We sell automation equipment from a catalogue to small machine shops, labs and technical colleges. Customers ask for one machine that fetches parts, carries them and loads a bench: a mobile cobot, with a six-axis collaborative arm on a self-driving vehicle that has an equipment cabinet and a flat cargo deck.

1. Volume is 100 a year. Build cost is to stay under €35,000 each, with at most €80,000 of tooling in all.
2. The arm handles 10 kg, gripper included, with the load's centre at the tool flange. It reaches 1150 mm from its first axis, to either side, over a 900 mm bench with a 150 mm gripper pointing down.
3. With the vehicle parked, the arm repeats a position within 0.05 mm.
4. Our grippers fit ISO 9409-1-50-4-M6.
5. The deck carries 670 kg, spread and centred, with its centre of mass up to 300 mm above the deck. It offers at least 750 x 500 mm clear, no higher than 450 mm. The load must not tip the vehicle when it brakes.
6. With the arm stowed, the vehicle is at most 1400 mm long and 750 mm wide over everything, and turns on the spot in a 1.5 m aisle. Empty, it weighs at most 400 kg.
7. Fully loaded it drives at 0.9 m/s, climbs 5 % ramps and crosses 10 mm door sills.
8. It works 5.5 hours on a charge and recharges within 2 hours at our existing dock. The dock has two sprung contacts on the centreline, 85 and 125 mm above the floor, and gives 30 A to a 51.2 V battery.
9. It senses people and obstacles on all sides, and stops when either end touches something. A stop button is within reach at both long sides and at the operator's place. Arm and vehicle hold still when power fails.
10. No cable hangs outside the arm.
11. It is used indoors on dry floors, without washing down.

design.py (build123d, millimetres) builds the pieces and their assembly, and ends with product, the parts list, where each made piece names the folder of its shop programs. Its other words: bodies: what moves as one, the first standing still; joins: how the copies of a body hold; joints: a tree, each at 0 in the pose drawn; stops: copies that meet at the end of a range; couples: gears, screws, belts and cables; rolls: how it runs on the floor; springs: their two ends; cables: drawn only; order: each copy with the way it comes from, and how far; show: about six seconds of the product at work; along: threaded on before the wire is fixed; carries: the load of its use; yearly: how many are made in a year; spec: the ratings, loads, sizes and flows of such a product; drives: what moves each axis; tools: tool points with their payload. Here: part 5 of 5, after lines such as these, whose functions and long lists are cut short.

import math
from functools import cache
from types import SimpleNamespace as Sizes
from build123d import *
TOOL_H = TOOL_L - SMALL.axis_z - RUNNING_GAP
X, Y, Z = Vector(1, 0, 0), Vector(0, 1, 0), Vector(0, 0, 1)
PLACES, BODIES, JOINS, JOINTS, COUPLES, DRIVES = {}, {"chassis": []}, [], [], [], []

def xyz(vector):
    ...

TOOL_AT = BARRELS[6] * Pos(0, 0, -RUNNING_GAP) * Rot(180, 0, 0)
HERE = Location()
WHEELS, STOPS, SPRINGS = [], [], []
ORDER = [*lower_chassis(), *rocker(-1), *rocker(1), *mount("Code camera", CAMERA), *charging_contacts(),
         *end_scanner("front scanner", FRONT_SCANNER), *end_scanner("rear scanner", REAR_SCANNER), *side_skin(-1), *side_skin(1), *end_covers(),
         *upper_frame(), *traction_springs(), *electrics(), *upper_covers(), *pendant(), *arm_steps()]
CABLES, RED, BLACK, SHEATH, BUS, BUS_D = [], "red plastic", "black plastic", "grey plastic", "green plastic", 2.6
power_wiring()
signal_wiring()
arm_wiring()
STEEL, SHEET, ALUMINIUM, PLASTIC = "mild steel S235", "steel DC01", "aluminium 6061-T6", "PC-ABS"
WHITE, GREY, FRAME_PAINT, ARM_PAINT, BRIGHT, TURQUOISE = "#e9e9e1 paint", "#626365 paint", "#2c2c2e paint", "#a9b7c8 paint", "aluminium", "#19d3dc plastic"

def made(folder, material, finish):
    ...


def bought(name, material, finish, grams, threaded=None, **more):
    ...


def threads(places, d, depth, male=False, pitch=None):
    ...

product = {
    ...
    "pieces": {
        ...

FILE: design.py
        "Tool socket": bought("M8 panel socket, 8 poles, 30 V 1.5 A", "nickel brass", "nickel", 6, threads([HERE], 8, 12, True, 1)),
        "Large cap": made("large_cap", PLASTIC, ARM_PAINT),
        "Medium cap": made("medium_cap", PLASTIC, ARM_PAINT),
        "Small cap": made("small_cap", PLASTIC, ARM_PAINT),
        "Brass screw M4x20": {"bought": "ISO4762 M4x20", "material": "brass", "finish": "brass"},
        "Brass screw M5x25": {"bought": "ISO4762 M5x25", "material": "brass", "finish": "brass"},
        "Washer M5": {"bought": "ISO7089 M5"},
        "Spring washer M5": {"bought": "DIN137 M5"},
        "Button screw M3x10": {"bought": "ISO7380 M3x10", "finish": "blackened steel"},
        "Button screw M4x6": {"bought": "ISO7380 M4x6", "finish": "blackened steel"},
        "Button screw M4x10": {"bought": "ISO7380 M4x10", "finish": "blackened steel"},
        "Button screw M4x12": {"bought": "ISO7380 M4x12", "finish": "blackened steel"},
        "Cap screw M2.5x6": {"bought": "ISO4762 M2.5x6", "finish": "blackened steel"},
        "Cap screw M3x6": {"bought": "ISO4762 M3x6", "finish": "blackened steel"},
        "Cap screw M3x10": {"bought": "ISO4762 M3x10", "finish": "blackened steel"},
        "Cap screw M3x12": {"bought": "ISO4762 M3x12", "finish": "blackened steel"},
        "Cap screw M3x16": {"bought": "ISO4762 M3x16", "finish": "blackened steel"},
        "Cap screw M3x30": {"bought": "ISO4762 M3x30", "finish": "blackened steel"},
        "Cap screw M3x45": {"bought": "ISO4762 M3x45", "finish": "blackened steel"},
        "Cap screw M4x8": {"bought": "ISO4762 M4x8", "finish": "blackened steel"},
        "Cap screw M4x10": {"bought": "ISO4762 M4x10", "finish": "blackened steel"},
        "Cap screw M4x12": {"bought": "ISO4762 M4x12", "finish": "blackened steel"},
        "Cap screw M4x20": {"bought": "ISO4762 M4x20", "finish": "blackened steel"},
        "Cap screw M4x30": {"bought": "ISO4762 M4x30", "finish": "blackened steel"},
        "Cap screw M4x50": {"bought": "ISO4762 M4x50", "finish": "blackened steel"},
        "Cap screw M5x8": {"bought": "ISO4762 M5x8", "finish": "blackened steel"},
        "Cap screw M5x12": {"bought": "ISO4762 M5x12", "finish": "blackened steel"},
        "Cap screw M5x16": {"bought": "ISO4762 M5x16", "finish": "blackened steel"},
        "Cap screw M5x20": {"bought": "ISO4762 M5x20", "finish": "blackened steel"},
        "Cap screw M5x25": {"bought": "ISO4762 M5x25", "finish": "blackened steel"},
        "Cap screw M6x8": {"bought": "ISO4762 M6x8", "finish": "blackened steel"},
        "Cap screw M6x16": {"bought": "ISO4762 M6x16", "finish": "blackened steel"},
        "Cap screw M6x30": {"bought": "ISO4762 M6x30", "finish": "blackened steel"},
        "Cap screw M8x16": {"bought": "ISO4762 M8x16", "finish": "blackened steel"},
        "Cap screw M8x20": {"bought": "ISO4762 M8x20", "finish": "blackened steel"},
        "Cap screw M8x25": {"bought": "ISO4762 M8x25", "finish": "blackened steel"},
        "Dowel 4x6": {"bought": "ISO2338 4x6"},
        "Dowel 4x10": {"bought": "ISO2338 4x10"},
        "Dowel 6x16": {"bought": "ISO2338 6x16"},
        "Dowel 8x24": {"bought": "ISO2338 8x24"},
        "Sunk screw M3x16": {"bought": "ISO10642 M3x16", "finish": "blackened steel"},
        "Sunk screw M4x12": {"bought": "ISO10642 M4x12", "finish": "blackened steel"},
        "Sunk screw M4x14": {"bought": "ISO10642 M4x14", "finish": "blackened steel"},
        "Sunk screw M5x16": {"bought": "ISO10642 M5x16", "finish": "blackened steel"},
        "Sunk screw M5x25": {"bought": "ISO10642 M5x25", "finish": "blackened steel"},
        "Sunk screw M6x16": {"bought": "ISO10642 M6x16", "finish": "blackened steel"},
        "Clinch nut M4": {"bought": "CLINCH M4"},
        "Clinch nut M6": {"bought": "CLINCH M6"},
        "Hex bolt M6x40": {"bought": "ISO4017 M6x40", "finish": "zinc steel"},
        "Tapping screw": {"bought": "TAPPING 2.9x9.5", "finish": "blackened steel"},
    },
    "bodies": BODIES,
    "joins": JOINS,
    "joints": JOINTS,
    "stops": STOPS,
    "springs": SPRINGS,
    "couples": COUPLES,
    "drives": DRIVES,
    # It steers by the difference between its two driven wheels
    "rolls": {"along": [1, 0, 0], "wheels": WHEELS},
    "tools": [{"on": "Tool flange-1", "at": xyz(TOOL_AT.position + X * TOOL_H), "payload_kg": 10}],
    "carries": [{"on": ["Deck-1"], "newtons": 6570}],
    "cables": CABLES,
    "order": ORDER,
    "show": [{"move": {"roll": 500}, "seconds": 1.5},
             {"move": {"J1": -90, "J2": 55, "J3": -35, "J4": 70, "J5": 20, "J6": 90}, "seconds": 1.8},
             {"move": {"J1": -90, "J2": 70, "J3": -30, "J4": 50, "J5": 0, "J6": 190}, "seconds": 0.9},
             {"move": {"J1": -12, "J2": 65, "J3": -8, "J4": 33, "J5": 0, "J6": -180}, "seconds": 1.8},
             {"move": {"J1": 0, "J2": 0, "J3": 0, "J4": 0, "J5": 0, "J6": 0, "roll": 0}, "seconds": 1.8}],
    "spec": {"grams": 330000, "volts": 51.2, "watts": 480, "run_hours": 5.5, "mates": [["Tool flange-1", "PCD 50"]]},
}
